We sell garden furniture through DIY chains and want a free-standing canopy porch swing for three that also serves as a bed.
Buyers have small terraces, take the swing home in cartons and put it together themselves.

1. It seats three adults of up to 110 kg each, side by side, with armrests.
2. Fully loaded, it swings at least 15 degrees each way. All its feet stay on the ground and the bench strikes nothing.
3. One person turns it into a bed without tools. The bed is at least 0.8 m deep, flat and level within 3 degrees, and carries the same load. It must not swing, or come loose when people sit on its edge.
4. The canopy shades at least 2.0 by 1.0 m, tilts at least 15 degrees each way and stays where it is set.
5. It takes up at most 2.5 m in width, 1.35 m in depth on the ground and 2.1 m in height at any canopy angle.
6. It weighs no more than 70 kg complete.
7. It packs flat, with no piece longer than 2.4 m. Two people assemble it with hand tools, and there are no more than two thread sizes.
8. It stands outdoors from spring to autumn in sun and rain. The cushions come off without tools.
9. We expect to sell 20,000 a year. The works cost should stay under 150 euros, cushions and canopy included.
10. The maker is a steel-tube furniture shop. Its sewing tables take flat work only, and its presses cannot form deep shapes in sheet.

The designer's answer:

## What three adults do to a swing

Three adults of 110 kg weigh 3,240 N. I design for 3,560 N, a tenth more. With the bench's own weight, each of two hangers carries about 2 kN.

Other cases matter as much:

- **Leaning back.** If a quarter of the load pushes on the back 250 mm above its pivots, and no weight at the seat's rear relieves it, the hinge reacts 82 mm from the pivot. Each side frame's front post is pushed forward with 445 × 250 / 82 = 1.36 kN. The sloping seat adds about 0.3 kN.
- **Sitting on the bed's front edge.** Three adults 405 mm ahead of the hangers lift the rear, 535 mm behind them, with 3,240 × 405 / 535 = 2.45 kN. Each hanger then carries about 3 kN.
- **Full swing.** The pull on the stand leans with the bench, so it decides how far apart the feet stand.

## Seat into bed

| Choice | Option | Verdict |
|---|---|---|
| Bed surface | Back folds level with the seat | Chosen: the same six cushions give 902 mm of depth |
| | Pull-out extension | Two more 1.58 m rails of 25 × 2.5 tube add 4.4 kg, and it needs more cushions |
| Bed support | Back hooks onto the stand | Chosen: carries the rear edge and stops the swing |
| | Back propped from the hanging frame | The bed still swings |
| Suspension | Two arms a side on one spring hook | Chosen: arms and armrest form a rigid triangle |
| | Four chains | The bench can rack, and the folding back needs fixed pivots |
| Canopy | Cover stretched between two end frames | Chosen |
| | Two long tubes as well | 2.7 kg more in 22 × 1.2 tube |

The seat slopes 16° and the back stands at 58°. The back turns on M8 bolts through its side tubes, and its lower end is hinged to the seat. Turning it down 58° raises the rear of the seat until both lie level.

Upright, the hinge plates rest on a rear cross member. Open clamps under the seat straddle the front cross member, so the seat cannot slide and the back cannot recline. The user lifts the seat's front out of the clamps, folds the back and lowers the seat again. Forks on the back drop over the stand's rear bar, and two hand-turned latches close under it against the 2.45 kN.

## Feet, rear bar and top bar

The hangers pivot 1,662 mm up and 25 mm behind the middle. The feet stand 573 mm to front and rear. Ignoring the stand's weight, it tips at atan(598 / 1,662) = 19.8° forward and atan(548 / 1,662) = 18.2° backward.

A rear bar straight between the legs would be struck by the bench at about 11° of swing. End plates therefore set it 150 mm behind them. The seat's lowest corner then sweeps a radius of 1,214 mm, and the bar's near face lies at 1,257 mm, which leaves 43 mm empty. I estimate 19 mm at 3,560 N, after sag and bolt play.

The top bar is 50 × 1.8 tube, with the hooks 180 mm inside the posts. Taken as simply supported, it sees 3,000 × 180 / 3,170 = 170 MPa at most, so S235 will do.

At rest a rear leg carries 2,000 × 598 / 1,146 = 1,044 N, 548 mm out from its top. With feet free to slide, that is 572 N·m and 180 MPa, too near the yield of S235 for a load that swings. A brace near the ground therefore ties front leg to rear leg on each side.

The top bar and its short posts are one welded piece. Each post takes a front leg against its face and a rear leg on a spigot, held by four M8 bolts a side.

## The hanging frame

The side frame is one 22 × 2.5 tube bent into post and armrest. Left open, the backward lean would bend the post with 1.67 kN × 154 mm, or 380 MPa. That is beyond even S355. A tie 50 mm above the front cross member cuts this to about 125 MPa.

The back is a ring of 32 × 2 tube. With the whole load on it, each long rail sees 1,780 × 1,579 / 8 / 1,331 = 264 MPa. With all three adults on one edge, the rail there would see 480 MPa, and the seat's front rail 3,240 × 1,575 / 8 / 906 = 704 MPa, if the ends turned freely and no stretcher helped. Seat, back and side frames, their hinge and hanger plates and the bed hooks are therefore S355, and the edge rails must still be worked out as welded frames. Most of the stand stays S235, for cost.

## What the shop makes

| Pieces | Material | Process | What it asks of the shape |
|---|---|---|---|
| Legs, top bar, posts | S235 tube | Saw, bend, drill, weld | Large radii; holes in bends drilled afterwards |
| Braces, arms, canopy rails | S235 tube | Press ends flat, pierce | Flat ends two walls thick |
| Seat, back and side frames | S355 tube | Bend, notch, weld | Radii of two diameters or more |
| Hanger and hinge plates, bed hooks | S355, 4 mm; hanger plates 6 mm | Blank from strip | Flat, one thickness, round corners |
| Spring hooks | Spring steel, 10 mm | Coil, stress-relieve, zinc flake | Coil four wire diameters across |
| Feet, sleeves, saddles | TPU, TPE, PA6 | Injection mould | Even walls; bores on cores |
| Cushion cores | Polyurethane foam, 55 g/l at most | Mould | One shape for all six |
| Decks, covers, canopy | Polyester cloth | Cut and sew flat; cushion covers are closed round their foam | Held in place with hook-and-loop |

Steel is welded first, then powder coated to 80 µm. The flat-work limit at the sewing tables decides the decks: each is a flat band that wraps its frame and closes on itself with 100 mm tape.

Button-head bolts, lock nuts, caps, plugs, shoulder rivets, star knobs, tapes and the warning label are bought. All frame bolts are M6 or M8.

## From carton to terrace

The factory delivers the welded frames coated, hinged and wrapped. The buyers:

1. Plug the rear legs into the posts and bolt on the front legs.
2. Add side braces, rear bar and middle tie.
3. Join seat and back, then bolt side frames and cross members round them.
4. Hang the arms on their spring hooks and bolt the bench between them.
5. Mount the canopy's end frames, fit the knobs and stretch the cover.
6. Press the cushions onto their tapes.

## Check against the brief

| Need | Verdict |
|---|---|
| 1. Three adults of 110 kg | Three places of 533 mm between two armrests. Load to be tested. The hanger plates are the weak spot: at 4 mm I estimate a margin of only 1.04 on first yield at 3,560 N if the pivot bolts sit slack. They are therefore 6 mm thick, which gives at least 1.04 × 6 / 4 = 1.56. First samples need a proof load |
| 2. Swing 15° | Met for tipping, which starts at 18° backward; the 19 mm left over the rear bar is an estimate, to be tested |
| 3. Bed depth, level, no swing | Met: 902 mm (least 800); flat as built, about 1° off (most 3°) when the springs stretch some 7 mm; the forks leave 1 mm of play each way on the rear bar |
| 3. Bed load, edge sitting, one-person change | Missed: the latches close only by hand, and if they are forgotten, three adults on the front edge lift the back off the rear bar. Load and one-person change are to be tested; with three adults on the front edge the spring hooks reach about 1,070 MPa, so a wire that yields above this must be specified; with all three on the rear edge a rear bar of 25 × 2.5 tube would see about 390 MPa if its ends turned freely, which is beyond S355. It is therefore 32 × 2 tube like the back, which sees 390 × 906 / 1,331 = 265 MPa. The bed's edge rails must be worked out as welded frames and strengthened where they pass 355 MPa |
| 4. Shade, tilt | Met: 2,216 × 1,162 mm (least 2,000 × 1,000), 20° each way (least 15°); the friction hold is to be tested |
| 5. Space | Met: 2,216 mm wide, 1,220 mm deep, 1,756 mm high and 1,853 mm at full tilt (most 2,500, 1,350 and 2,100) |
| 6. 70 kg | To be tested: with foam at 150 g/l I estimate 77.7 kg, which would miss. The foam is therefore ordered at 55 g/l at most, which saves 88.4 l × 0.095 kg/l = 8.4 kg and leaves 69.3 kg. Powder coat and the latches' springs and catches come on top, as would heavier edge rails and a brake on the swing. Beyond 0.7 kg, weight must come off elsewhere, so a complete first sample must be weighed |
| 7. Packing, threads | Met: longest rigid piece 2,136 mm (most 2,400); M6 and M8. Assembly by two people is to be tested |
| 8. Weather; loose cushions | Weather to be tested; the cushions pull off their tapes |
| 9. Cost | Not costed; a priced parts list is needed first. Served by flat stampings, one cushion shape, S235 in most of the stand and a canopy without long tubes |
| 10. Shop limits | Met for metal, decks and canopy: all cloth is cut flat and sewn off the frames, and no sheet metal is drawn. Cushions are closed and tufted with the foam inside; how flat tables can do this is still to be worked out |

The buyer has yet to be asked about the first two and the last of these trade-offs; the third and fourth must change before release:

- The bed is 1.59 m long over its cushions, so most adults lie with bent knees.
- The seat's front edge stands about 660 mm high before the cushions give, which is high for short sitters.
- The swing has no end stop. Beyond about 18° a full load can lift feet, and the blow of a stop would lift them sooner: at 17° the pull passes only 548 × cos 17° − 1,662 × sin 17° = 38 mm inside the rear feet. A label sewn to the canopy's front edge therefore warns against swinging hard. It stops nobody, so a soft brake on the swing must be worked out. A wider stance within 1.35 m would only raise the limit to about 20°.
- The bed is safe on its front edge only once both latches are turned. They must therefore spring shut by themselves as the forks drop over the bar and, once opened by hand, stay open until one person has lifted the back off. Still to be worked out are the face by which the bar pushes each latch aside, its spring, and the catch that holds it open until the bar has left the fork.
- Both canopy knobs must be loosened to tilt it.

The model that follows still lacks the self-closing latches, the brake on the swing and any strengthening that the edge rails need. They must be in it before release.

design.py (build123d, millimetres) builds the pieces and their assembly, and ends with product, the parts list, where each made piece names the folder of its shop programs. Its other words: bodies: what moves as one, the first standing still; joins: how the copies of a body hold; joints: a tree, each at 0 in the pose drawn; after: joints that move first; holds_by: the pair that keeps a setting, or hand, or load; stops: copies that meet at the end of a range; cables: drawn only; order: each copy with the way it comes from, and how far; show: about six seconds of the product at work; slack: loose by nature, but captive; seat: steadied by a rider; in_place: wound, tied or threaded where it sits; carries: the load of its use; yearly: how many are made in a year; spec: the ratings, loads, sizes and flows of such a product; turn: leaves its place by turning. Part 1 of 2:

FILE: design.py
"""Three-seat canopy swing whose back folds down to a bed."""
from functools import cache
from math import atan2, copysign, cos, degrees, exp, hypot, radians, sin, sqrt, tan

from build123d import *


def polar(length, angle):
    return Vector(length, 0).rotate(Axis.Z, angle)


# Side views are laid out flat: X runs to the rear, Y is the height. A tube is (diameter, wall).
# A path is (start, heading, steps); a step is a straight length, or a bend (degrees, radius).
SIDES = (-1, 1)
PLATE, THICK_PLATE = 3, 4
M6_HOLE, M8_HOLE = 6.6, 9  # ISO 273 medium clearance
DRAIN, DRAIN_AT = 3, 65  # in tubes that are shut at both ends
CLOTH, TAPE = 0.5, 1.5  # polyester cloth; hook-and-loop tape, closed

# Stand
LEG = (50, 1.8)
POST_X, POST_Y = 1040, LEG[0] / 2
FRONT_LEG_TOP, REAR_LEG_TOP, POST_BOTTOM = 1452, 1312, 1315
LEG_KNEE, LEG_SPREAD, LEG_ANGLE, KNEE_R, ANKLE_R = 1115, 548, 41, 400, 650
LEG_BOLTS = [1424 - 95 * k for k in range(4)]
SPIGOT, SPIGOT_L, SPIGOT_IN, SPIGOT_LEAD = (45, 2), 185, 50, 1  # 1.4 of play in the post
SPIGOT_Y = POST_Y - 0.5  # welded against the front wall of the rear leg
BAR_Z = 1712
GUSSET = [(0, 0), (0, -166), (-88, -111), (-118, 0)]
FOOT_D, FOOT_H, FOOT_FLOOR, FOOT_WALL, FOOT_GRIP = 74, 65, 16, 6, 0.25
FOOT_RIBS, FOOT_RIB_PITCH, FOOT_RIB = 7, 8, 3.5  # the middle grooves are deeper, for an even wall
FOOT_DRAIN_AT = 12  # lets the water out of the leg, beside the spot that the foot stands on
BRACE, BRACE_Z, BRACE_FLAT, EYE_END = (16, 1.2), 220, 30, 14
REAR_BAR, END_PLATE_Z, END_PLATE_R, END_PLATE_PITCH = (32, 2), 523, 20, 68
BAR_SETBACK = Vector(150, -16)  # behind the legs, so that the loaded bench swings over the bar with room for a finger
TIE, TIE_FLAT, TIE_GAP, TIE_BOLT_X = (14, 1.2), 35, 1, -63
DOWEL_D, DOWEL_L = 11, 170  # plug-welded in one half of the tie, bolted in the other

LEG_SLANT = (LEG_SPREAD - (KNEE_R + ANKLE_R) * (1 - cos(radians(LEG_ANGLE)))) / sin(radians(LEG_ANGLE))
ANKLE_Z = LEG_KNEE - (KNEE_R + ANKLE_R) * sin(radians(LEG_ANGLE)) - LEG_SLANT * cos(radians(LEG_ANGLE))
ANKLE = Vector(LEG_SPREAD - ANKLE_R, ANKLE_Z)  # centre of the lower bend
BRACE_HOLE = Vector(ANKLE.X + sqrt(ANKLE_R**2 - (BRACE_Z - ANKLE_Z) ** 2), BRACE_Z)
SHIN = ANKLE + polar(ANKLE_R, LEG_ANGLE)  # where that bend begins
BAR_SEAT = SHIN + polar((END_PLATE_Z - SHIN.Y) / cos(radians(LEG_ANGLE)), 90 + LEG_ANGLE)
BAR_HOLES = [BAR_SEAT + polar(s * END_PLATE_PITCH / 2, LEG_ANGLE - 90) for s in SIDES]
REAR_BAR_AT = BAR_SEAT + BAR_SETBACK + (POST_Y, 0)
LEG_INSIDE = POST_X - LEG[0] / 2
BRACE_X, BRACE_Y = LEG_INSIDE - BRACE[1], POST_Y + BRACE_HOLE.X
TIE_Z, TIE_L = BRACE_Z + BRACE[0] / 2 + TIE[1], BRACE_X + EYE_END - TIE_GAP
REAR_BAR_L = 2 * (LEG_INSIDE - THICK_PLATE)

# Suspension: lugs, bush
HOOK_X, LUG_R, LUG_DROP, LUG_GAP = 860, 14, 50, 17
BUSH_D, BUSH_L = 14, 16
SADDLE_D, SADDLE_BORE, SADDLE_L, SADDLE_PLAY, SADDLE_DRAFT = 20, 15, 7.2, 0.2, 0.1  # two nylon halves carry the hook and ride on the bush, with room to swell when wet
WIRE, COIL_R, COIL_PITCH, HOOK_R, HOOK_LEAN, HOOK_TIP = 10, 20, 10.3, 17, 45, 10  # hooks for 1.5 x 2 kN, wide enough to bend
HOOK_TURN = degrees(atan2(HOOK_R, COIL_R))
COIL_ANGLE = 4 * 360 + 270 - 2 * HOOK_TURN  # leaves the two hooks crossed
COIL_H = COIL_PITCH * COIL_ANGLE / 360
HOOK_OUT = hypot(COIL_R, HOOK_R)
HOOK_SLANT = (HOOK_OUT - HOOK_R) / sin(radians(HOOK_LEAN))
HOOK_RISE = HOOK_R + HOOK_SLANT * cos(radians(HOOK_LEAN))
SWING = Vector(POST_Y, BAR_Z - LUG_DROP)
SADDLE_AT = SWING - (0, (SADDLE_BORE - BUSH_D) / 2)
COIL_Z = SADDLE_AT.Y + SADDLE_D / 2 + WIRE / 2 - HOOK_R - HOOK_RISE - COIL_H
HOOK_Z = COIL_Z - HOOK_RISE - HOOK_R
ARM, ARM_FLATS, ARM_EYE, ARM_SAG = (16, 1.5), (28, 54), 12, 0.5  # the upper flats are long enough to pass each other

# Hanging frame
SIDE, SIDE_X, SIDE_R = (22, 2.5), 828, 50
SIDE_START, SIDE_POST, ARMREST, ARMREST_RISE = Vector(-312, 511), 138, 650, 4
ARM_BOLTS, ARM_HOLE = (32, 525), 7  # along the armrest
HANGER_PLATE, HANGER_TOP, BOSS = 6, (420, 490), 4  # along the armrest; extra metal round pivot and stop
SIDE_TIE, SIDE_TIE_Z, SIDE_TIE_L = (22, 1.2), 595, 505  # closes the side frame against the thrust of the seat
CROSS_D, FRONT_CROSS, CROSS_COPE, TAP_DEPTH = 14, Vector(SIDE_START.X, 545), 2, 23
SLEEVE_D, SLEEVE_L, SLEEVE_X, SLEEVE_RIBS, SLEEVE_RIB, SLEEVE_GRIP = 21, 94, 698, 9, 0.8, 0.2
SIDE_INSIDE = SIDE_X - SIDE[0] / 2
HANGER_INSIDE = SIDE_INSIDE - HANGER_PLATE
ARMREST_START = SIDE_START + (SIDE_R, SIDE_POST) + polar(SIDE_R, 90 + ARMREST_RISE)

# Seat and back are measured along their frames from the hinge between them.
# The hinge stands above the frames, so that rails and cushions close up in the bed.
SEAT, SEAT_L, SEAT_START, SEAT_R, SEAT_TILT = (25, 2.5), 450, 8, 50, 16
BACK, BACK_L, BACK_R, BACK_TILT = (32, 2), 435, 64, 58  # two U's, welded to a ring
RAIL_AT, MIDDLE_RAIL, MIDDLE_RAIL_R = 50, (40, 25, 2), 4  # width, height and wall
STRETCHER, STRETCHER_X, COPE_LAND, STRETCHER_LAND = (22, 1.5), 267, 4, 9
CLAMP_AT, CLAMP_DROP, CLAMP_HALF = 392, (SEAT[0] + SLEEVE_D) / 2 + CLOTH, 25
FORK_PLAY, FORK_WALL, FORK_LEAD, FORK_R = 1, 8, 35, 4  # seat clamps and bed hooks: walls run straight past the bar's axis, then flare
CLAMP_REACH = 15  # below the bar's axis
BED_HOOK = [(-185, 42), (-185, 28), (-52, -4), (-42, -24), (-5, -24), (20, -38), (56, -38), (33, 18), (7, 56), (-12, 56), (-22, 42)]  # about the rear bar
LATCH, LATCH_R, LATCH_TURN = [(0, 0), (-22, -32), (-22, -44), (-18, -57), (-9, -66), (2, -66)], 44, 69  # closes under the rear bar
WASHER = 1.6
HINGE_UP, LEAF_BOLTS, RIVET_D, RIVET_HEAD, RIVET_L = 50, (26, 100), 8, (16, 2), 10.5  # hinge and its rivet, whose shoulder outreaches the coated plates and their spacer
HINGE_PLATE, STOP_AT, PLATE_R = [(20, -8), (150, -8)], 30, 12  # its lower edge stops the upright back on the rear cross member
HINGE_HOLE, PIVOT_HOLE = 6.4, 8.4  # ISO 273 close clearance
DECK_W, DECK_FRONT_W, DECK_NOTCH, DECK_FLAP, DECK_LAP, LAP_STEP = 1540, 1416, 55, 170, 100, TAPE + CLOTH
CUSHION_W, CUSHION_L, CUSHION_H, CUSHION_R, CUSHION_PITCH, COVER, PIPING = 524, 440, 62, 10, 533, 1, 4
CROWN, TUFT_X, TUFT_DEPTH, TROUGH, CREASE, CREASES = 16, 42, 12, 20, 8, 10
SEAT_CUSHION_FROM, BACK_CUSHION_FROM = 32, -10  # all six alike
CUSHION_TAPE, CUSHION_TAPE_IN = (300, 50), 35  # hook-and-loop between cushion and deck
BACK_X = HANGER_INSIDE - WASHER - THICK_PLATE - BACK[0] / 2
LEAF_X = BACK_X + BACK[0] / 2 - WASHER - THICK_PLATE / 2
SEAT_X = LEAF_X - (THICK_PLATE + SEAT[0]) / 2
BAY = (SEAT_L - RAIL_AT) / 2
BACK_DROP = HINGE_UP + (BACK[0] - SEAT[0]) / 2
HINGE = FRONT_CROSS + Vector(CLAMP_AT, CLAMP_DROP + HINGE_UP).rotate(Axis.Z, -SEAT_TILT)
BACK_START = HINGE + polar(BACK_DROP, BACK_TILT - 90)
# The back turns about the point of its side tubes that lies at the bed's height.
PIVOT_AT = (FRONT_CROSS.Y + CLAMP_DROP + HINGE_UP - BACK_DROP - BACK_START.Y) / sin(radians(BACK_TILT))
PIVOT = BACK_START + polar(PIVOT_AT, BACK_TILT)
BED_START = PIVOT - (PIVOT_AT, 0)
BED_SHIFT = BED_START.X - FRONT_CROSS.X - CLAMP_AT  # the seat lies so much further back in the bed
REAR_CROSS = BACK_START + Vector(STOP_AT, HINGE_PLATE[0][1] - PLATE_R - CROSS_D / 2).rotate(Axis.Z, BACK_TILT)
BED_HOOK_AT = REAR_BAR_AT - BED_START
LATCH_X, LATCH_AT = BACK_X + THICK_PLATE + WASHER, BED_HOOK_AT + (0, LATCH_R)

# Canopy, measured from its pivot: two end frames with the cover stretched between them, and no long tubes
CANOPY_W, CANOPY_D, CANOPY_PIVOT, CANOPY_POSE, CANOPY_TILT = 2216, 1162, Vector(-20, 1640), -1.5, 20
ARCH, ARCH_TOP, ARCH_END, CORNER_R, CROWN_R, ROOF_ANGLE = (22, 1.2), 104, -145, 110, 1200, 10
VALANCE, END_VALANCE, HEM = -138, -124, 12
SEAM = 12  # legs of the tape by which the ends are sewn to the roof
WARNING, WARNING_Z = (120, 40), -98  # label on the front valance, above its hem
RAIL, RAIL_Z, RAIL_FLAT, RAIL_END = (19, 1), -107, 28, 10
LOOP_L, LOOP_TAB, LOOP_LAP, LOOP_ANGLE, LOOP_FOLD = 200, 65, 25, 45, 5  # flaps that close round the arch with hook-and-loop
QUADRANT = [(-80, 95), (-64, -62), (-38, -77), (0, -77), (80, 95)]
MOUNT = [(-4, 4), (-44, -66), (48, -66), (48, 30)]
KNOB_R, KNOB_ANGLE, KNOB_SLOT, NECK = 75, -120, 9, 8  # DIN 603 M8 square neck
MOUNT_X = POST_X + LEG[0] / 2
ARCH_X = MOUNT_X + 2 * PLATE + ARCH[0] / 2
RAIL_X = ARCH_X + ARCH[0] / 2 + RAIL[1]
ARCH_Y = CANOPY_D / 2 - 2 * CLOTH - ARCH[0] / 2
ROOF = (ARCH_Y - CORNER_R - (CROWN_R - CORNER_R) * sin(radians(ROOF_ANGLE))) / cos(radians(ROOF_ANGLE))
ROOF_MID = Vector(0, ARCH_TOP - CROWN_R) + polar(CROWN_R, 90 - ROOF_ANGLE) + polar(ROOF / 2, -ROOF_ANGLE)
EAVES = ROOF_MID.Y - ROOF / 2 * sin(radians(ROOF_ANGLE)) - CORNER_R * cos(radians(ROOF_ANGLE))
HEM_STEPS = [(180, 1.5 * CLOTH), HEM]


def leg_path(top):
    return (0, top), -90, [top - LEG_KNEE, (LEG_ANGLE, KNEE_R), LEG_SLANT, (-LEG_ANGLE, ANKLE_R), ANKLE_Z - FOOT_FLOOR]


def u_path(half_width, start, length, r):
    side = length - start - r
    return (half_width, start), 90, [side, (90, r), 2 * (half_width - r), (90, r), side]


def arch_path(grow, end):
    """The arch's centre line, or a line that lies further out by grow."""
    corner = (ROOF_ANGLE - 90, CORNER_R + grow)
    return (-ARCH_Y - grow, end), 90, [EAVES - end, corner, ROOF, (-2 * ROOF_ANGLE, CROWN_R + grow), ROOF, corner, EAVES - end]


def deck_path(start, length, d):
    """A band round the near and the far bar, whose ends lap under the cushions and close with hook-and-loop."""
    span, r = length - start, (d + CLOTH) / 2
    return (length - DECK_FLAP, r), 0, [DECK_FLAP, (-180, r), span, (-180, r + LAP_STEP / 2), span - DECK_FLAP + DECK_LAP]


def armrest(along):
    return ARMREST_START + polar(along, ARMREST_RISE)


SIDE_PATH = (0, 0), 90, [SIDE_POST, (ARMREST_RISE - 90, SIDE_R), ARMREST]
SEAT_PATH, BACK_PATH = u_path(SEAT_X, SEAT_START, SEAT_L, SEAT_R), u_path(BACK_X, 0, BACK_L / 2, BACK_R)
SEAT_DECK_PATH, BACK_DECK_PATH = deck_path(RAIL_AT, SEAT_L, SEAT[0]), deck_path(0, BACK_L, BACK[0])
HOOK_PATH = (HOOK_OUT, HOOK_R), 90, [(HOOK_LEAN, HOOK_R), HOOK_SLANT, (180 - HOOK_LEAN, HOOK_R), HOOK_TIP]
ROOF_GROW = ARCH[0] / 2 + 1.5 * CLOTH
ROOF_PATH = (-ARCH_Y - ROOF_GROW - 3 * CLOTH, VALANCE + HEM), -90, [*HEM_STEPS[::-1], *arch_path(ROOF_GROW, VALANCE)[2], *HEM_STEPS]
END_HEM_PATH = (ARCH_TOP + ARCH[0], 0), 180, [ARCH_TOP + ARCH[0] - END_VALANCE, (-180, 1.5 * CLOTH), HEM]
SLOPES = [Location((s * ROOF_MID.X, ROOF_MID.Y), -s * ROOF_ANGLE) for s in SIDES]
LOOP_R = (ARCH[0] + CLOTH) / 2
LOOP_SLANT = (LOOP_R - LAP_STEP - LOOP_FOLD + (LOOP_R + LOOP_FOLD) * cos(radians(LOOP_ANGLE))) / sin(radians(LOOP_ANGLE))
LOOP_PATH = (-LOOP_TAB, LOOP_R), 0, [LOOP_TAB, (-180 - LOOP_ANGLE, LOOP_R), LOOP_SLANT, (LOOP_ANGLE, LOOP_FOLD), LOOP_LAP]
SIDE_HOLES = [(FRONT_CROSS - SIDE_START, M8_HOLE), *[(armrest(k) - SIDE_START, ARM_HOLE) for k in ARM_BOLTS]]


# Common features
def trace(path, left=0):
    """The line of a path, moved to its left by so much."""
    start, heading, steps = path
    at = Vector(start) + polar(left, heading + 90)
    with BuildLine() as line:
        for step in steps:
            if isinstance(step, tuple):
                at = JernArc(at, polar(1, heading), step[1] - left * copysign(1, step[0]), step[0]) @ 1
                heading += step[0]
            else:
                at = Line(at, at + polar(step, heading)) @ 1
    return Wire(line.edges())


def bent_tube(path, d, wall=None):
    with BuildPart() as tube:
        with BuildSketch(Plane(path[0], x_dir=(0, 0, 1), z_dir=polar(1, path[1]))):
            Circle(d / 2)
            if wall:
                Circle(d / 2 - wall, mode=Mode.SUBTRACT)
        sweep(path=trace(path))
    return tube.part


def straight_tube(start, end, d, wall=None):
    return bent_tube(((start, 0), 0, [end - start]), d, wall)


def flattened_tube(length, d, wall, flats, holes):
    """A tube along X, its ends pressed shut over flats and pierced at (place, diameter)."""
    wide, blend, edge = 3.14 * (d - wall) / 2 + wall, 1.2 * d, 0.04
    ends = [(at, way, flat) for at, way, flat in zip((0, length), (1, -1), flats) if flat]
    with BuildPart() as tube:
        add(straight_tube(flats[0] and flats[0] + blend, length - (flats[1] and flats[1] + blend), d, wall))
        for at, way, flat in ends:
            with Locations((at + way * flat / 2, 0)):
                Box(flat, wide, 2 * wall)
            for inset, mode in ((edge, Mode.ADD), (wall - edge, Mode.SUBTRACT)):
                with BuildSketch(Plane.YZ.offset(at + way * flat)):
                    RectangleRounded(wide - 2 * inset, 2 * (wall - inset), edge / 2)
                with BuildSketch(Plane.YZ.offset(at + way * (flat + blend))):
                    RectangleRounded(d - 2 * inset, d - 2 * inset, d / 2 - inset - edge)
                loft(ruled=True, mode=mode)
        for at, hole in holes:
            with Locations((at, 0)):
                Hole(hole / 2)
    return tube.part


def coped(stock, notches):
    """A length along X, notched at (place, diameter) to the tubes that it meets."""
    with BuildPart() as tube:
        add(stock)
        for at, d in notches:
            with Locations((at, 0)):
                Hole(d / 2)
    return tube.part


def cloth(path, width):
    """Cloth that follows a path, and is so wide along Z."""
    left, right = trace(path, CLOTH / 2), trace(path, -CLOTH / 2)
    with BuildPart() as band:
        with BuildSketch():
            with BuildLine():
                add([left, right])
                Line(left @ 0, right @ 0)
                Line(left @ 1, right @ 1)
            make_face()
        extrude(amount=width / 2, both=True)
    return band.part


def plate(corners, thickness, holes, slot=None, edge=PLATE_R):
    """A flat stamping whose edge runs outside the corners; a slot is (centre, radius, from, through, width)."""
    with BuildPart() as stamping:
        with BuildSketch():
            Polygon(*corners, align=None)
            offset(amount=edge)
            for at, d in holes:
                with Locations(at):
                    Circle(d / 2, mode=Mode.SUBTRACT)
            if slot:
                with BuildLine(mode=Mode.PRIVATE):
                    arc = CenterArc(*slot[:4])
                SlotArc(arc, slot[4], mode=Mode.SUBTRACT)
        extrude(amount=thickness / 2, both=True)
    return stamping.part


# Stand
def leg(top, bolts, holes):
    with BuildPart() as tube:
        add(bent_tube(leg_path(top), *LEG))
        with Locations(*[Location((0, z, 0), (0, 90, 0)) for z in bolts]):
            Hole(M8_HOLE / 2, LEG[0])
        with Locations(*holes):
            Hole(M6_HOLE / 2)
    return tube.part


def make_front_leg():
    return leg(FRONT_LEG_TOP, LEG_BOLTS, [BRACE_HOLE])


def make_rear_leg():
    return leg(REAR_LEG_TOP, LEG_BOLTS[2:], [BRACE_HOLE, *BAR_HOLES])


SPIGOT_Z = REAR_LEG_TOP - SPIGOT_IN
SPIGOT_HOLES, POST_HOLES = [z - SPIGOT_Z for z in LEG_BOLTS[:2]], [BAR_Z - z for z in LEG_BOLTS[:2]]


def make_spigot():
    with BuildPart() as spigot:
        add(straight_tube(0, SPIGOT_L, *SPIGOT))
        chamfer(spigot.edges().filter_by(GeomType.CIRCLE).group_by(SortBy.RADIUS)[-1], SPIGOT_LEAD)
        with Locations(*[(x, 0) for x in SPIGOT_HOLES]):
            Hole(M8_HOLE / 2)
    return spigot.part


def make_post():
    with BuildPart() as post:
        add(straight_tube(-LEG[0], BAR_Z - POST_BOTTOM, *LEG))
        split(bisect_by=Plane((0, 0, 0), z_dir=(1, 1, 0)))  # mitre
        with Locations(*[(x, 0) for x in POST_HOLES]):
            Hole(M8_HOLE / 2)
    return post.part


def make_top_bar():
    with BuildPart() as bar:
        add(straight_tube(-POST_X - LEG[0], POST_X + LEG[0], *LEG))
        for s in SIDES:
            split(bisect_by=Plane((s * POST_X, 0, 0), z_dir=(-s, 0, 1)))  # mitres
    return bar.part


def make_gusset():
    with BuildPart() as gusset:
        with BuildSketch() as outline:
            Polygon(*GUSSET[::-1], align=None)
            fillet(outline.vertices(), PLATE)
        extrude(amount=PLATE / 2, both=True)
    return gusset.part


def make_hanger_lug():
    with BuildPart() as lug:
        with BuildSketch() as outline:
            Circle(LUG_R)
            Rectangle(2 * LUG_R, LUG_DROP, align=(Align.CENTER, Align.MIN))
            with Locations((0, LUG_DROP)):
                Circle(LEG[0] / 2, mode=Mode.SUBTRACT)
            fillet(outline.vertices().group_by(Axis.Y)[-1], 2)
            Circle(PIVOT_HOLE / 2, mode=Mode.SUBTRACT)
        extrude(amount=THICK_PLATE / 2, both=True)
    return lug.part


def make_canopy_mount():
    with BuildPart() as mount:
        add(plate(MOUNT, PLATE, [((0, 0), PIVOT_HOLE)]))
        with BuildSketch(), Locations(polar(KNOB_R, KNOB_ANGLE)):
            RectangleRounded(KNOB_SLOT, KNOB_SLOT, 0.5, rotation=KNOB_ANGLE)
        extrude(amount=PLATE, both=True, mode=Mode.SUBTRACT)
    return mount.part


def make_foot():
    r, bore = FOOT_D / 2, LEG[0] / 2 - FOOT_GRIP
    ribs = []
    for crest in (FOOT_H - 2 - FOOT_RIB_PITCH * k for k in reversed(range(FOOT_RIBS))):
        root = crest + FOOT_RIB_PITCH / 2
        at_crest, at_root = (sqrt(r**2 - (z - r) ** 2) for z in (crest, root))
        ribs += [(max(at_crest, bore + 4), crest), (min(max(at_root - FOOT_RIB, bore + 2), bore + FOOT_WALL), min(root, FOOT_H))]
    hollow = r - sqrt((r - FOOT_WALL) ** 2 - (bore - 3) ** 2)
    with BuildPart() as foot:
        with BuildSketch(Plane.XZ):
            with BuildLine():
                RadiusArc((0, 0), ribs[0], -r)
                Polyline(*ribs, (bore, FOOT_H), (bore, FOOT_FLOOR), (bore - 3, FOOT_FLOOR), (bore - 3, hollow))
                RadiusArc((bore - 3, hollow), (0, FOOT_WALL), r - FOOT_WALL)
                Line((0, FOOT_WALL), (0, 0))
            make_face()
        revolve()
        with Locations((0, FOOT_DRAIN_AT)):
            Hole(DRAIN / 2)
    return foot.part

BRACE_STOCK = 2 * (BRACE_Y + EYE_END), *BRACE, (BRACE_FLAT, BRACE_FLAT), [(EYE_END + k * BRACE_Y, M6_HOLE) for k in (0, 2)]
TIE_STOCK = TIE_L, *TIE, (0, TIE_FLAT), [(-TIE_BOLT_X - TIE_GAP, HINGE_HOLE), (TIE_L - EYE_END, M6_HOLE)]


def make_side_brace():
    with BuildPart() as brace:
        add(flattened_tube(*BRACE_STOCK))
        with Locations(Location((EYE_END + BRACE_Y, 0, 0), (90, 0, 0))):
            Hole(M6_HOLE / 2)
    return brace.part


def make_tie_half():
    return flattened_tube(*TIE_STOCK)


def make_tie_dowel():
    with BuildPart() as dowel:
        add(straight_tube(-DOWEL_L / 2, DOWEL_L / 2, DOWEL_D))
        with Locations((TIE_BOLT_X, 0)):
            Hole(HINGE_HOLE / 2)
    return dowel.part


def make_rear_bar():
    return straight_tube(-REAR_BAR_L / 2, REAR_BAR_L / 2, *REAR_BAR)

def make_end_plate():
    holes = [at - BAR_SEAT for at in BAR_HOLES]
    return plate([*holes, BAR_SETBACK], THICK_PLATE, [(at, M6_HOLE) for at in holes], edge=END_PLATE_R)


# Hanging frame
def make_spring_hook():
    with BuildPart() as hook:
        add(Plane((0, 0, 0), x_dir=(0, 1, 0), z_dir=(1, 0, 0)).offset(COIL_R) * bent_tube(((0, 0), 0, [(90, HOOK_R)]), WIRE))
        add(Rot(0, 0, HOOK_TURN) * Plane.XZ.location * bent_tube(HOOK_PATH, WIRE))
    with BuildPart() as spring:
        with BuildLine() as coil:
            Helix(COIL_PITCH, COIL_H, COIL_R)
        with BuildSketch(Plane.XZ), Locations((COIL_R, 0)):
            Circle(WIRE / 2)
        sweep(path=coil.line, is_frenet=True)
        with Locations(Rot(180, 0, 0), Location((0, 0, COIL_H), (0, 0, COIL_ANGLE))):
            add(hook.part)
    return spring.part


def make_hanger_saddle():
    bore, root, groove = SADDLE_BORE / 2, SADDLE_D / 2, WIRE / 2 + SADDLE_PLAY
    with BuildPart() as saddle:
        with BuildSketch(Plane.XZ):
            with BuildLine():
                RadiusArc((root, 0), (root + groove, groove), groove)
                Polyline((root + groove, groove), (root + groove, SADDLE_L), (bore + SADDLE_DRAFT, SADDLE_L), (bore, 0), (root, 0))
            make_face()
        revolve()
    return saddle.part


def arm_line(k, s):
    """The front (0) or rear (1) arm: its lower eye, its line up to the hook, and the axis of its bolt."""
    bolt, way = Vector(s * SIDE_X, *tuple(armrest(ARM_BOLTS[k]))[:2]), Vector(0, 1, 0).rotate(Axis.X, ARMREST_RISE)
    top = Vector(s * (HOOK_X + (1 - 2 * k) * (ARM[1] + 0.1)), SWING.X, HOOK_Z)
    rise, off = top - bolt - way * (top - bolt).dot(way), SIDE[0] / 2 + ARM[1]
    out = (rise.normalized() * off + way.cross(rise).normalized() * s * sqrt(rise.length**2 - off**2)).normalized()
    return bolt + out * off, top - bolt - out * off, out


def arm_stock(k):
    eyes = round(arm_line(k, 1)[1].length - ARM_SAG, 1)
    return eyes + 2 * EYE_END, *ARM, ARM_FLATS, [(EYE_END, M6_HOLE), (DRAIN_AT, DRAIN), (EYE_END + eyes, ARM_EYE)]


def make_front_arm():
    return flattened_tube(*arm_stock(0))


def make_rear_arm():
    return flattened_tube(*arm_stock(1))


def make_side_frame():
    with BuildPart() as frame:
        add(bent_tube(SIDE_PATH, *SIDE))
        for at, d in SIDE_HOLES:
            with Locations(at):
                Hole(d / 2)
    return frame.part


def make_hanger_plate():
    top = [armrest(k) - PIVOT - (0, PLATE_R - THICK_PLATE) for k in HANGER_TOP]
    stop = REAR_CROSS - PIVOT
    return plate([top[0], stop - (BOSS, 0), stop + (BOSS, 0), top[1]], HANGER_PLATE, [((0, 0), PIVOT_HOLE), (stop, PIVOT_HOLE)])


# Straight members: first end, last end, notches
SIDE_TIE_CUT = COPE_LAND, SIDE_TIE_L, [(0, SIDE[0])]
FRONT_CROSS_CUT = -SIDE_INSIDE - CROSS_COPE, SIDE_INSIDE + CROSS_COPE, [(s * SIDE_X, SIDE[0]) for s in SIDES]
SEAT_RAIL_CUT = COPE_LAND - SEAT_X, SEAT_X - COPE_LAND, [(s * SEAT_X, SEAT[0]) for s in SIDES]
STRETCHER_CUT = MIDDLE_RAIL[0] / 2, BAY - STRETCHER_LAND, [(BAY, SEAT[0])]
BACK_STRETCHER_CUT = STRETCHER_LAND, BACK_L - STRETCHER_LAND, [(0, BACK[0]), (BACK_L, BACK[0])]


def coped_tube(first, last, notches, stock):
    return coped(straight_tube(first, last, *stock), notches)


def make_side_tie():
    return coped_tube(*SIDE_TIE_CUT, SIDE_TIE)


def cross_member(half):
    with BuildPart() as rod:
        add(straight_tube(-half, half, CROSS_D))
        with Locations(*[Location((s * half, 0, 0), (0, s * 90, 0)) for s in SIDES]):
            Hole(8 / 2, TAP_DEPTH)  # M8
    return rod.part


def make_front_cross_member():
    return coped(cross_member(FRONT_CROSS_CUT[1]), FRONT_CROSS_CUT[2])


def make_rear_cross_member():
    return cross_member(HANGER_INSIDE)


def make_ribbed_sleeve():
    pitch, r, bore = SLEEVE_L / SLEEVE_RIBS, SLEEVE_D / 2, CROSS_D / 2 - SLEEVE_GRIP
    with BuildPart() as sleeve:
        with BuildSketch(Plane.XZ):
            with BuildLine():
                for k in range(SLEEVE_RIBS):
                    ThreePointArc((r - SLEEVE_RIB, k * pitch), (r, (k + 0.5) * pitch), (r - SLEEVE_RIB, (k + 1) * pitch))
                Polyline((r - SLEEVE_RIB, SLEEVE_L), (bore, SLEEVE_L), (bore, 0), (r - SLEEVE_RIB, 0))
            make_face()
        revolve()
    return sleeve.part


# Seat and back
def drilled_u(path, stock, places, d):
    with BuildPart() as frame:
        add(bent_tube(path, *stock))
        with Locations(*[Location((0, at, 0), (0, 90, 0)) for at in places]):
            Hole(d / 2)
    return frame.part


def make_seat_frame():
    return drilled_u(SEAT_PATH, SEAT, LEAF_BOLTS, HINGE_HOLE)


def make_back_frame():
    return bent_tube(BACK_PATH, *BACK)


def make_back_rail():
    return drilled_u(BACK_PATH, BACK, [BACK_L / 2 - PIVOT_AT], PIVOT_HOLE)


def make_seat_rail():
    return coped_tube(*SEAT_RAIL_CUT, SEAT)


def make_middle_rail():
    (wide, high, wall), (_, half, notches) = MIDDLE_RAIL, SEAT_RAIL_CUT
    with BuildPart() as rail:
        with BuildSketch(Plane.YZ):
            RectangleRounded(high, wide, MIDDLE_RAIL_R)
            offset(amount=-wall, mode=Mode.SUBTRACT)
        extrude(amount=half, both=True)
    return coped(rail.part, notches)


def make_stretcher():
    return coped_tube(*STRETCHER_CUT, STRETCHER)


def make_back_stretcher():
    return coped_tube(*BACK_STRETCHER_CUT, STRETCHER)


def make_hinge_plate():
    return plate([(0, BACK_DROP), *HINGE_PLATE], THICK_PLATE, [((0, BACK_DROP), PIVOT_HOLE), ((PIVOT_AT, 0), PIVOT_HOLE)])


def make_hinge_leaf():
    bolts = [(at, 0) for at in LEAF_BOLTS]
    return plate([(0, HINGE_UP), *bolts], THICK_PLATE, [((0, HINGE_UP), PIVOT_HOLE), *[(at, HINGE_HOLE) for at in bolts]])


def fork(corners, d, play, pivot, holes=()):
    """A stamping that drops over a bar of diameter d, which lies at the origin; its mouth leans along the way round the pivot."""
    half, flare, lean = d / 2 + play, polar(4 * d, FORK_LEAD - 90), -pivot.Y / pivot.X
    with BuildPart() as stamping:
        with BuildSketch() as outline:
            Polygon(*corners, align=None)
            with BuildSketch(mode=Mode.SUBTRACT) as mouth:
                side = [(half + flare.X, flare.Y - FORK_WALL), (half, -FORK_WALL), (half, d / 2)]
                Polygon(*[(s * x + lean * y, y) for s in SIDES for x, y in side[::s]], align=None)
                fillet(mouth.vertices().group_by(Axis.Y)[-1], d / 2)
            fillet([v for v in outline.vertices() if abs(v.X) > d or not -FORK_WALL / 2 < v.Y < d], FORK_R)
            for at, hole in holes:
                with Locations(at):
                    Circle(hole / 2, mode=Mode.SUBTRACT)
        extrude(amount=THICK_PLATE / 2, both=True)
    return stamping.part


def make_seat_clamp():
    top = CLAMP_DROP + THICK_PLATE
    corners = [(-CLAMP_HALF, top), (-CLAMP_HALF, -CLAMP_REACH), (CLAMP_HALF, -CLAMP_REACH), (CLAMP_HALF, top)]
    return fork(corners, CROSS_D, FORK_PLAY + BED_SHIFT / 2, Vector(-CLAMP_AT, HINGE_UP + CLAMP_DROP))


def make_bed_hook():
    return fork(BED_HOOK, REAR_BAR[0], FORK_PLAY, PIVOT - REAR_BAR_AT, [((0, LATCH_R), HINGE_HOLE)])


def make_bed_latch():
    throat = (0, 0), LATCH_R, degrees(FORK_PLAY / LATCH_R) - 90, 90, REAR_BAR[0] + 2 * FORK_PLAY
    with BuildPart() as latch:
        add(plate(LATCH, THICK_PLATE, [((0, 0), HINGE_HOLE)], throat))
        fillet([e for e in latch.edges().filter_by(Axis.Z) if e.center().X > PLATE_R and e.center().Y < -PLATE_R and abs(e.center().length - LATCH_R) < throat[4] / 2 + 0.01], FORK_R)
    return latch.part


def make_seat_deck():
    with BuildPart() as band:
        add(cloth(SEAT_DECK_PATH, DECK_W))
        with Locations(*[(SEAT_L - DECK_NOTCH, 0, s * (DECK_FRONT_W + DECK_W) / 2) for s in SIDES]):
            Box(2 * DECK_NOTCH, 2 * DECK_NOTCH, DECK_W, align=(Align.MIN, Align.CENTER, Align.CENTER), mode=Mode.SUBTRACT)
    return band.part


def make_back_deck():
    return cloth(BACK_DECK_PATH, DECK_FRONT_W)


@cache
def cushion_face():
    """A crowned face, drawn in by two tufts from which creases run out."""
    def height(x, y):
        trough = TROUGH * exp(-((x / 110) ** 2) - (y / 55) ** 2)
        tufts = sum(TUFT_DEPTH * exp(-((hypot(x - s * TUFT_X, y) / 24) ** 2)) for s in SIDES)
        reach = hypot(x, 1.3 * y) / 125
        creases = CREASE * (reach * exp(1 - reach)) ** 5 * cos(CREASES / 2 * atan2(1.3 * y, x)) ** 2
        return CUSHION_H + (CROWN - trough - tufts - creases) * (1 - (2 * x / CUSHION_W) ** 2) * (1 - (2 * y / CUSHION_L) ** 2)

    xs, ys = ([(size + 4) * (k / n - 0.5) for k in range(n + 1)] for size, n in ((CUSHION_W, 44), (CUSHION_L, 34)))
    return Face.make_surface_from_array_of_points([[(x, y, height(x, y)) for x in xs] for y in ys], tol=0.5, min_deg=3)


@cache
def pad(inset):
    with BuildPart() as body:
        with BuildSketch(Plane.XY.offset(COVER)):
            RectangleRounded(CUSHION_W - 2 * inset, CUSHION_L - 2 * inset, CUSHION_R - inset)
        extrude(amount=2 * CUSHION_H)
        add(Solid.extrude(Pos(0, 0, -inset) * cushion_face(), (0, 0, 2 * CUSHION_H)), mode=Mode.SUBTRACT)
    return body.part


def make_cushion_foam():
    return pad(COVER)


def make_cushion_cover():
    """The cloth over the face and boxing of the foam, open underneath."""
    outer, inner = (pad(inset).faces().sort_by(Axis.Z) for inset in (0, COVER))
    rim = Face(outer[0].outer_wire(), [inner[0].outer_wire()])
    return Solid(Shell([rim, *outer[1:], *inner[1:]]))


def make_cushion_base():
    with BuildPart() as base:
        with BuildSketch():
            RectangleRounded(CUSHION_W, CUSHION_L, CUSHION_R)
        extrude(amount=COVER)
    return base.part


# Canopy
def make_arch():
    with BuildPart() as arch:
        add(bent_tube(arch_path(0, ARCH_END), *ARCH))
        with Locations(*[(s * ARCH_Y, RAIL_Z) for s in SIDES]):
            Hole(M6_HOLE / 2)
    return arch.part


RAIL_STOCK = 2 * (ARCH_Y + RAIL_END), *RAIL, (RAIL_FLAT, RAIL_FLAT), [(RAIL_END, M6_HOLE), (DRAIN_AT, DRAIN), (RAIL_END + 2 * ARCH_Y, M6_HOLE)]


def make_canopy_rail():
    return flattened_tube(*RAIL_STOCK)


def make_quadrant():
    half = CANOPY_TILT + degrees((NECK - sqrt(KNOB_SLOT**2 - NECK**2)) / 2 / (KNOB_R - NECK / 2))
    slot = (0, 0), KNOB_R, KNOB_ANGLE - half, 2 * half, KNOB_SLOT  # its ends stop the tilt
    return plate(QUADRANT, PLATE, [((0, 0), PIVOT_HOLE)], slot)


def make_canopy_top():
    return cloth(ROOF_PATH, CANOPY_W)


def end_outline(bottom):
    with BuildSketch() as outline:
        with BuildLine():
            edge = trace(arch_path(ROOF_GROW - CLOTH / 2, bottom))
            add(edge)
            Line(edge @ 0, edge @ 1)
        make_face()
    return outline.sketch


def make_canopy_end():
    with BuildPart() as panel:
        add(Plane.YZ * cloth(END_HEM_PATH, CANOPY_D))
        extrude(end_outline(VALANCE - HEM), HEM, both=True, mode=Mode.INTERSECT)
    return panel.part


def make_canopy_loop():
    return cloth(LOOP_PATH, LOOP_L)


# Bought parts
UP, DOWN = (Align.CENTER, Align.CENTER, Align.MIN), (Align.CENTER, Align.CENTER, Align.MAX)
BUTTON_HEAD = {6: (10.5, 3.3, 4), 8: (14, 4.4, 5)}  # ISO 7380: diameter, height, key
LOCK_NUT = {6: (10, 5.2, 7), 8: (13, 6.8, 9.2)}  # ISO 10511: across flats, hexagon, height
CAP_L, CAP_WALL = {6: 15, 8: 17}, 1
PLUG = {22: (4, 13), 25: (4, 13), 50: (5, 17)}  # by tube: head, depth
PLUG_GRIP = 0.04


def make_bolt(d, length):
    across, high, key = BUTTON_HEAD[d]
    with BuildPart() as bolt:
        with BuildSketch(Plane.XZ):
            with BuildLine():
                Polyline((0.2 * across, high), (0, high), (0, -length), (d / 2 - 0.6, -length), (d / 2, 0.6 - length), (d / 2, 0), (across / 2, 0), (across / 2, 0.15 * high))
                RadiusArc((across / 2, 0.15 * high), (0.2 * across, high), -0.6 * across)
            make_face()
        revolve()
        with BuildSketch(Plane.XY.offset(high)):
            RegularPolygon(key / 2, 6, major_radius=False)
        extrude(amount=-0.6 * high, mode=Mode.SUBTRACT)
    return bolt.part


def make_nut(d):
    flats, hexagon, high = LOCK_NUT[d]
    with BuildPart() as nut:
        with BuildSketch():
            RegularPolygon(flats / 2, 6, major_radius=False)
        extrude(amount=hexagon)
        with Locations((0, 0, hexagon)):
            Cone(0.47 * flats, 0.4 * flats, high - hexagon, align=UP)
        Hole(d / 2)
    return nut.part


def make_nut_cap(d):
    with BuildPart() as cap:
        Cylinder(LOCK_NUT[d][0] * 0.58 + CAP_WALL, CAP_L[d], align=UP)
        fillet(cap.edges().sort_by(Axis.Z)[-1], d / 2)
        with BuildSketch():
            RegularPolygon(LOCK_NUT[d][0] / 2, 6, major_radius=False)
        extrude(amount=LOCK_NUT[d][2], mode=Mode.SUBTRACT)
        Cylinder(d / 2 + 0.5, CAP_L[d] - 1.5, align=UP, mode=Mode.SUBTRACT)
    return cap.part


def make_ring(bore, outside, length):
    with BuildPart() as ring:
        Cylinder(outside / 2, length, align=UP)
        Hole(bore / 2)
    return ring.part


def make_plug(d, wall):
    (head, deep), bore = PLUG[d], d / 2 - wall
    with BuildPart() as plug:
        Cylinder(d / 2, head, align=UP)
        fillet(plug.edges().sort_by(Axis.Z)[-1], 0.4 * head)
        Cylinder(bore - 1.2, deep, align=DOWN)
        with Locations(*[(0, 0, -deep * k / 4.6) for k in (1, 2, 3, 4)]):
            Cylinder(bore + PLUG_GRIP, 0.9, align=UP)  # springy ribs
        Cylinder(bore - 2.8, deep, align=DOWN, mode=Mode.SUBTRACT)
    return plug.part


def make_carriage_bolt():  # DIN 603 M8 x 20
    with BuildPart() as bolt:
        with Locations((0, 0, -8.9)):
            Sphere(13.4)
        split(bisect_by=Plane.XY)
        Box(NECK, NECK, 5, align=DOWN)
        Cylinder(4, 20, align=DOWN)
    return bolt.part


def make_knob():  # DIN 6336, 40 across, M8 bush
    with BuildPart() as knob:
        with BuildSketch(Plane.XY.offset(13)) as star:
            Circle(20)
            with PolarLocations(22.4, 7):
                Circle(6, mode=Mode.SUBTRACT)
            fillet(star.vertices(), 2.4)
        extrude(amount=13)
        fillet(knob.faces().sort_by(Axis.Z)[-1].edges(), 2)
        Cylinder(7, 13, align=UP)
        Cylinder(4, 14, align=UP, mode=Mode.SUBTRACT)
    return knob.part


def make_rivet():  # as set: its shoulder leaves the hinge free to turn
    across, high = RIVET_HEAD
    with BuildPart() as rivet:
        Cylinder(across / 2, high, align=UP)
        Cylinder(RIVET_D / 2, RIVET_L, align=DOWN)
        with Locations((0, 0, -RIVET_L)):
            Cylinder(0.75 * RIVET_D, high, align=DOWN)
        fillet([rivet.edges().sort_by(Axis.Z)[k] for k in (0, -1)], 0.75 * high)
    return rivet.part


def make_tape(length, width, thick=TAPE):
    with BuildPart() as tape:
        Box(length, width, thick, align=UP)
    return tape.part


def make_seam_tape():
    path = arch_path(ROOF_GROW - CLOTH / 2, END_VALANCE)
    with BuildPart() as tape:
        with BuildSketch(Plane(path[0], x_dir=(1, 0, 0), z_dir=(0, 1, 0))):
            Polygon((0, 0), (SEAM, 0), (SEAM, CLOTH), (CLOTH, CLOTH), (CLOTH, SEAM), (0, SEAM), align=None)
        sweep(path=trace(path))
    return tape.part


def make_piping():
    with BuildSketch() as seam:
        RectangleRounded(CUSHION_W + PIPING, CUSHION_L + PIPING, CUSHION_R + PIPING / 2)
    with BuildPart() as cord:
        with BuildSketch(seam.wire() ^ 0):
            Circle(PIPING / 2)
        sweep(path=seam.wire())
    return cord.part


# Places
def side_view(x, at=(0, 0), angle=0):
    """Stands a flat piece up across the product at x."""
    return Pos(x, 0, 0) * Plane.YZ.location * Pos(Vector(at)) * Rot(0, 0, angle)


def facing(s, x, at=(0, 0)):
    """A place at s * x whose Z points toward side s."""
    return side_view(s * x, at) * Rot(90 - 90 * s, 0, 0)


def point(x, at):
    return [x, at.X, at.Y]


ON_SEAT = Pos(*point(0, HINGE)) * Rot(-SEAT_TILT, 0, 180) * Pos(0, 0, -HINGE_UP)
ON_BACK = Pos(*point(0, BACK_START)) * Rot(BACK_TILT, 0, 0)

ON_CANOPY = Pos(*point(0, CANOPY_PIVOT)) * Rot(CANOPY_POSE, 0, 0)
DECK_EDGES = [ON_SEAT * Pos(0, SEAT_L, SEAT[0] / 2 + CLOTH), ON_BACK * Pos(0, BACK_L, BACK[0] / 2 + CLOTH)]  # on the cloth, over the far bars
CUSHIONS = [on * Pos(k * CUSHION_PITCH, start - length + CUSHION_L / 2, LAP_STEP)
            for on, start, length in zip(DECK_EDGES, (SEAT_CUSHION_FROM, BACK_CUSHION_FROM), (SEAT_L, BACK_L)) for k in (-1, 0, 1)]
ARMS = [[Location(Plane(eye, x_dir=up, z_dir=out)) for eye, up, out in (arm_line(k, s) for s in SIDES)] for k in (0, 1)]
KNOB_AT = CANOPY_PIVOT + polar(KNOB_R, KNOB_ANGLE)
PIVOT_GRIP, LATCH_GRIP = HANGER_PLATE + THICK_PLATE + 2 * WASHER + BACK[0], 2 * THICK_PLATE + WASHER

# Use: thread, length, grip up to the lock nut (None in a tapped hole, where a nylon patch locks it), places of the heads
BOLTS = {
    "leg": (8, 115, 2 * LEG[0], [Location((s * POST_X, -LEG[0], z), (90, 0, 0)) for s in SIDES for z in LEG_BOLTS]),
    "brace": (6, 65, LEG[0] + 2 * BRACE[1], [facing(s, MOUNT_X, (t * BRACE_Y, BRACE_Z)) for s in SIDES for t in SIDES]),
    "rear bar": (6, 65, LEG[0] + THICK_PLATE, [facing(s, MOUNT_X, at + (POST_Y, 0)) for s in SIDES for at in BAR_HOLES]),
    "tie": (6, 30, BRACE[0] + 2 * TIE[1], [Pos(s * BRACE_X, 0, TIE_Z + TIE[1]) for s in SIDES]),
    "dowel": (6, 25, TIE[0], [Pos(TIE_BOLT_X, 0, TIE_Z + TIE[0] / 2)]),
    "hanger": (8, 40, LUG_GAP + 2 * THICK_PLATE, [facing(-s, -HOOK_X + LUG_GAP / 2 + THICK_PLATE, SWING) for s in SIDES]),
    "arm": (6, 35, SIDE[0] + 2 * ARM[1], [at * Pos(0, 0, -SIDE[0] - ARM[1]) * Rot(180, 0, 0) for pair in ARMS for at in pair]),
    "front cross": (8, 40, None, [facing(s, SIDE_X + SIDE[0] / 2, FRONT_CROSS) for s in SIDES]),
    "rear cross": (8, 20, None, [facing(s, SIDE_INSIDE, REAR_CROSS) for s in SIDES]),
    "pivot": (8, 60, PIVOT_GRIP, [facing(s, SIDE_INSIDE, PIVOT) for s in SIDES]),
    "hinge": (6, 40, THICK_PLATE + SEAT[0], [ON_SEAT * facing(s, LEAF_X + THICK_PLATE / 2, (at, 0)) for s in SIDES for at in LEAF_BOLTS]),
    "latch": (6, 20, LATCH_GRIP, [ON_BACK * facing(s, LATCH_X + THICK_PLATE / 2, LATCH_AT) for s in SIDES]),
    "rail": (6, 35, ARCH[0] + 2 * RAIL[1], [ON_CANOPY * facing(s, RAIL_X + RAIL[1], (t * ARCH_Y, RAIL_Z)) for s in SIDES for t in SIDES]),
    "canopy": (8, 20, 2 * PLATE, [facing(s, MOUNT_X + 2 * PLATE, CANOPY_PIVOT) for s in SIDES]),
}
CAPPED = ("leg", "brace")
HARDWARE = {}  # piece: (use, place) of each copy
for use, (d, length, grip, heads) in BOLTS.items():
    HARDWARE.setdefault(f"{'Bolt' if grip else 'Patch bolt'} M{d}x{length}", []).extend((use, at) for at in heads)
    for name in [f"Nut M{d}"] * bool(grip) + [f"Nut cap M{d}"] * (use in CAPPED):
        HARDWARE.setdefault(name, []).extend((use, at * Pos(0, 0, -grip) * Rot(180, 0, 0)) for at in heads)


def copies(piece, places):
    return [at * piece for at in places]


def hardware(name, piece):
    return copies(piece, [at for _, at in HARDWARE[name]])


def tube_ends(place, path):
    line = trace(path)
    return [place * Location(Plane(line @ t, z_dir=line % t * (2 * t - 1))) for t in (0, 1)]


SIDE_FRAMES = [side_view(s * SIDE_X, SIDE_START) for s in SIDES]
ARCHES = [ON_CANOPY * side_view(s * ARCH_X) for s in SIDES]
CANOPY_ENDS = [ON_CANOPY * Rot(0, 0, 90 - 90 * s) for s in SIDES]
LOOPS = [end * side_view(ARCH_X) * slope * Rot(0, -90, 0) for end in CANOPY_ENDS for slope in SLOPES]
PLUGS = {
    "Leg plug": (LEG, [Pos(s * POST_X, -POST_Y, FRONT_LEG_TOP) for s in SIDES]),
    "Side plug": (SIDE, [end for at in SIDE_FRAMES for end in tube_ends(at, SIDE_PATH)]),
    "Seat plug": (SEAT, tube_ends(ON_SEAT, SEAT_PATH)),
    "Tie plug": (SIDE_TIE, [Location((s * SIDE_X, SIDE_START.X + SIDE_TIE_L, SIDE_TIE_Z), (-90, 0, 0)) for s in SIDES]),
    "Arch plug": (ARCH, [end for at in ARCHES for end in tube_ends(at, arch_path(0, ARCH_END))]),
}

if __name__ == "__main__":
    assembly = Compound(children=[
        Pos(0, POST_Y, BAR_Z) * make_top_bar(),  # Top bar-1
        *copies(make_post(), [Location(Plane((s * POST_X, POST_Y, BAR_Z), x_dir=(0, 0, -1), z_dir=(0, -s, 0))) for s in SIDES]),  # Post
        *copies(make_gusset(), [Location((s * LEG_INSIDE, POST_Y, BAR_Z - LEG[0] / 2), (90, 90 - 90 * s, 0)) for s in SIDES]),  # Gusset
        *copies(make_hanger_lug(), [side_view(s * (HOOK_X + t * (LUG_GAP + THICK_PLATE) / 2), SWING) for s in SIDES for t in SIDES]),  # Hanger lug
        *copies(make_canopy_mount(), [side_view(s * (MOUNT_X + PLATE / 2), CANOPY_PIVOT) for s in SIDES]),  # Canopy mount
        *copies(make_front_leg(), [Location((s * POST_X, -POST_Y, 0), (0, 0, 180)) * side_view(0) for s in SIDES]),  # Front leg
        *copies(make_rear_leg(), [side_view(s * POST_X, (POST_Y, 0)) for s in SIDES]),  # Rear leg
        *copies(make_spigot(), [Location(Plane((s * POST_X, SPIGOT_Y, SPIGOT_Z), x_dir=(0, 0, 1), z_dir=(0, 1, 0))) for s in SIDES]),  # Spigot
        *copies(make_foot(), [Pos(s * POST_X, t * (POST_Y + LEG_SPREAD), 0) for t in SIDES for s in SIDES]),  # Foot
        *copies(make_side_brace(), [side_view(s * BRACE_X, (-BRACE_Y - EYE_END, BRACE_Z)) for s in SIDES]),  # Side brace
        Pos(*point(0, REAR_BAR_AT)) * make_rear_bar(),  # Rear bar-1
        *copies(make_end_plate(), [side_view(s * (LEG_INSIDE - THICK_PLATE / 2), REAR_BAR_AT - BAR_SETBACK) for s in SIDES]),  # End plate
        *copies(make_tie_half(), [Location((s * TIE_GAP, 0, TIE_Z), (0, 0, 90 - 90 * s)) for s in SIDES]),  # Tie half
        Pos(0, 0, TIE_Z - TIE[0] / 2 + TIE[1] + DOWEL_D / 2) * make_tie_dowel(),  # Tie dowel-1
        *copies(make_spring_hook(), [Location((s * HOOK_X, SWING.X, COIL_Z), (0, 0, 90 - 90 * s + HOOK_TURN)) for s in SIDES]),  # Spring hook
        *copies(make_hanger_saddle(), [facing(t, t * s * HOOK_X, SADDLE_AT) for s in SIDES for t in SIDES]),  # Hanger saddle
        *copies(make_front_arm(), [at * Pos(-EYE_END, 0, 0) for at in ARMS[0]]),  # Front arm
        *copies(make_rear_arm(), [at * Pos(-EYE_END, 0, 0) for at in ARMS[1]]),  # Rear arm
        *copies(make_side_frame(), SIDE_FRAMES),  # Side frame
        *copies(make_hanger_plate(), [side_view(s * (SIDE_INSIDE - HANGER_PLATE / 2), PIVOT) for s in SIDES]),  # Hanger plate
        *copies(make_side_tie(), [Location((s * SIDE_X, SIDE_START.X, SIDE_TIE_Z), (0, 0, 90)) for s in SIDES]),  # Side tie
        Pos(*point(0, FRONT_CROSS)) * make_front_cross_member(),  # Front cross member-1
        Pos(*point(0, REAR_CROSS)) * make_rear_cross_member(),  # Rear cross member-1
        *copies(make_ribbed_sleeve(), [facing(s, SLEEVE_X, FRONT_CROSS) for s in SIDES]),  # Ribbed sleeve
        ON_SEAT * make_seat_frame(),  # Seat frame-1
        ON_SEAT * Location((0, RAIL_AT, 0), (90, 0, 0)) * make_seat_rail(),  # Seat rail-1
        ON_SEAT * Location((0, RAIL_AT + BAY, 0), (90, 0, 0)) * make_middle_rail(),  # Middle rail-1
        *copies(make_stretcher(), [ON_SEAT * side_view(s * STRETCHER_X, (RAIL_AT + BAY, 0), way) for way in (180, 0) for s in SIDES]),  # Stretcher
        *copies(make_seat_clamp(), [ON_SEAT * side_view(s * LEAF_X, (CLAMP_AT + BED_SHIFT / 2, -CLAMP_DROP)) for s in SIDES]),  # Seat clamp
        *copies(make_hinge_leaf(), [ON_SEAT * side_view(-s * LEAF_X) for s in SIDES]),  # Hinge leaf
        ON_SEAT * side_view(0) * make_seat_deck(),  # Seat deck-1
        ON_BACK * Pos(0, BACK_L / 2, 0) * make_back_frame(),  # Back frame-1
        ON_BACK * Location((0, BACK_L / 2, 0), (0, 0, 180)) * make_back_rail(),  # Back rail-1
        *copies(make_back_stretcher(), [ON_BACK * side_view(s * STRETCHER_X) for s in SIDES]),  # Back stretcher
        *copies(make_hinge_plate(), [ON_BACK * side_view(s * (BACK_X + (BACK[0] + THICK_PLATE) / 2)) for s in SIDES]),  # Hinge plate
        *copies(make_bed_hook(), [ON_BACK * side_view(s * BACK_X, BED_HOOK_AT) for s in SIDES]),  # Bed hook
        *copies(make_bed_latch(), [ON_BACK * side_view(s * LATCH_X, LATCH_AT, -LATCH_TURN) for s in SIDES]),  # Bed latch
        ON_BACK * side_view(0) * make_back_deck(),  # Back deck-1
        *copies(make_tape(DECK_FRONT_W, DECK_LAP), [on * Pos(0, DECK_LAP / 2 - DECK_FLAP, 0) for on in DECK_EDGES]),  # Deck tape
        *copies(make_tape(SEAM, 2 * BAY, CLOTH), [ON_SEAT * Pos(s * CUSHION_PITCH / 2, RAIL_AT + BAY, -SEAT[0] / 2 - 2 * CLOTH) for s in SIDES]),  # Deck seam
        *copies(make_tape(*CUSHION_TAPE, LAP_STEP), [on * Pos(k * CUSHION_PITCH, -CUSHION_TAPE_IN, 0) for on in DECK_EDGES for k in (-1, 0, 1)]),  # Cushion tape
        *copies(make_cushion_foam(), CUSHIONS),  # Cushion foam
        *copies(make_cushion_cover(), CUSHIONS),  # Cushion cover
        *copies(make_cushion_base(), CUSHIONS),  # Cushion base
        *copies(make_piping(), [at * Pos(0, 0, z) for at in CUSHIONS for z in (PIPING / 2, CUSHION_H - PIPING / 2)]),  # Piping
        *copies(make_arch(), ARCHES),  # Arch
        *copies(make_quadrant(), [ON_CANOPY * side_view(s * (MOUNT_X + 1.5 * PLATE)) for s in SIDES]),  # Quadrant
        *copies(make_canopy_rail(), [ON_CANOPY * side_view(s * RAIL_X, (-RAIL_STOCK[0] / 2, RAIL_Z)) for s in SIDES]),  # Canopy rail
        ON_CANOPY * side_view(0) * make_canopy_top(),  # Canopy top-1
        ON_CANOPY * Location((0, -CANOPY_D / 2, WARNING_Z), (90, 0, 0)) * make_tape(*WARNING, CLOTH),  # Warning label-1
        *copies(make_canopy_end(), [end * side_view((CANOPY_W - CLOTH) / 2) for end in CANOPY_ENDS]),  # Canopy end
        *copies(make_seam_tape(), [end * side_view(CANOPY_W / 2 - CLOTH) for end in CANOPY_ENDS]),  # Seam tape
        *copies(make_canopy_loop(), LOOPS),  # Canopy loop
        *copies(make_tape(LOOP_LAP, LOOP_L), [at * Location(trace(LOOP_PATH) @ 1 + (LOOP_LAP / 2, CLOTH / 2), (-90, 0, 0)) for at in LOOPS]),  # Loop tape
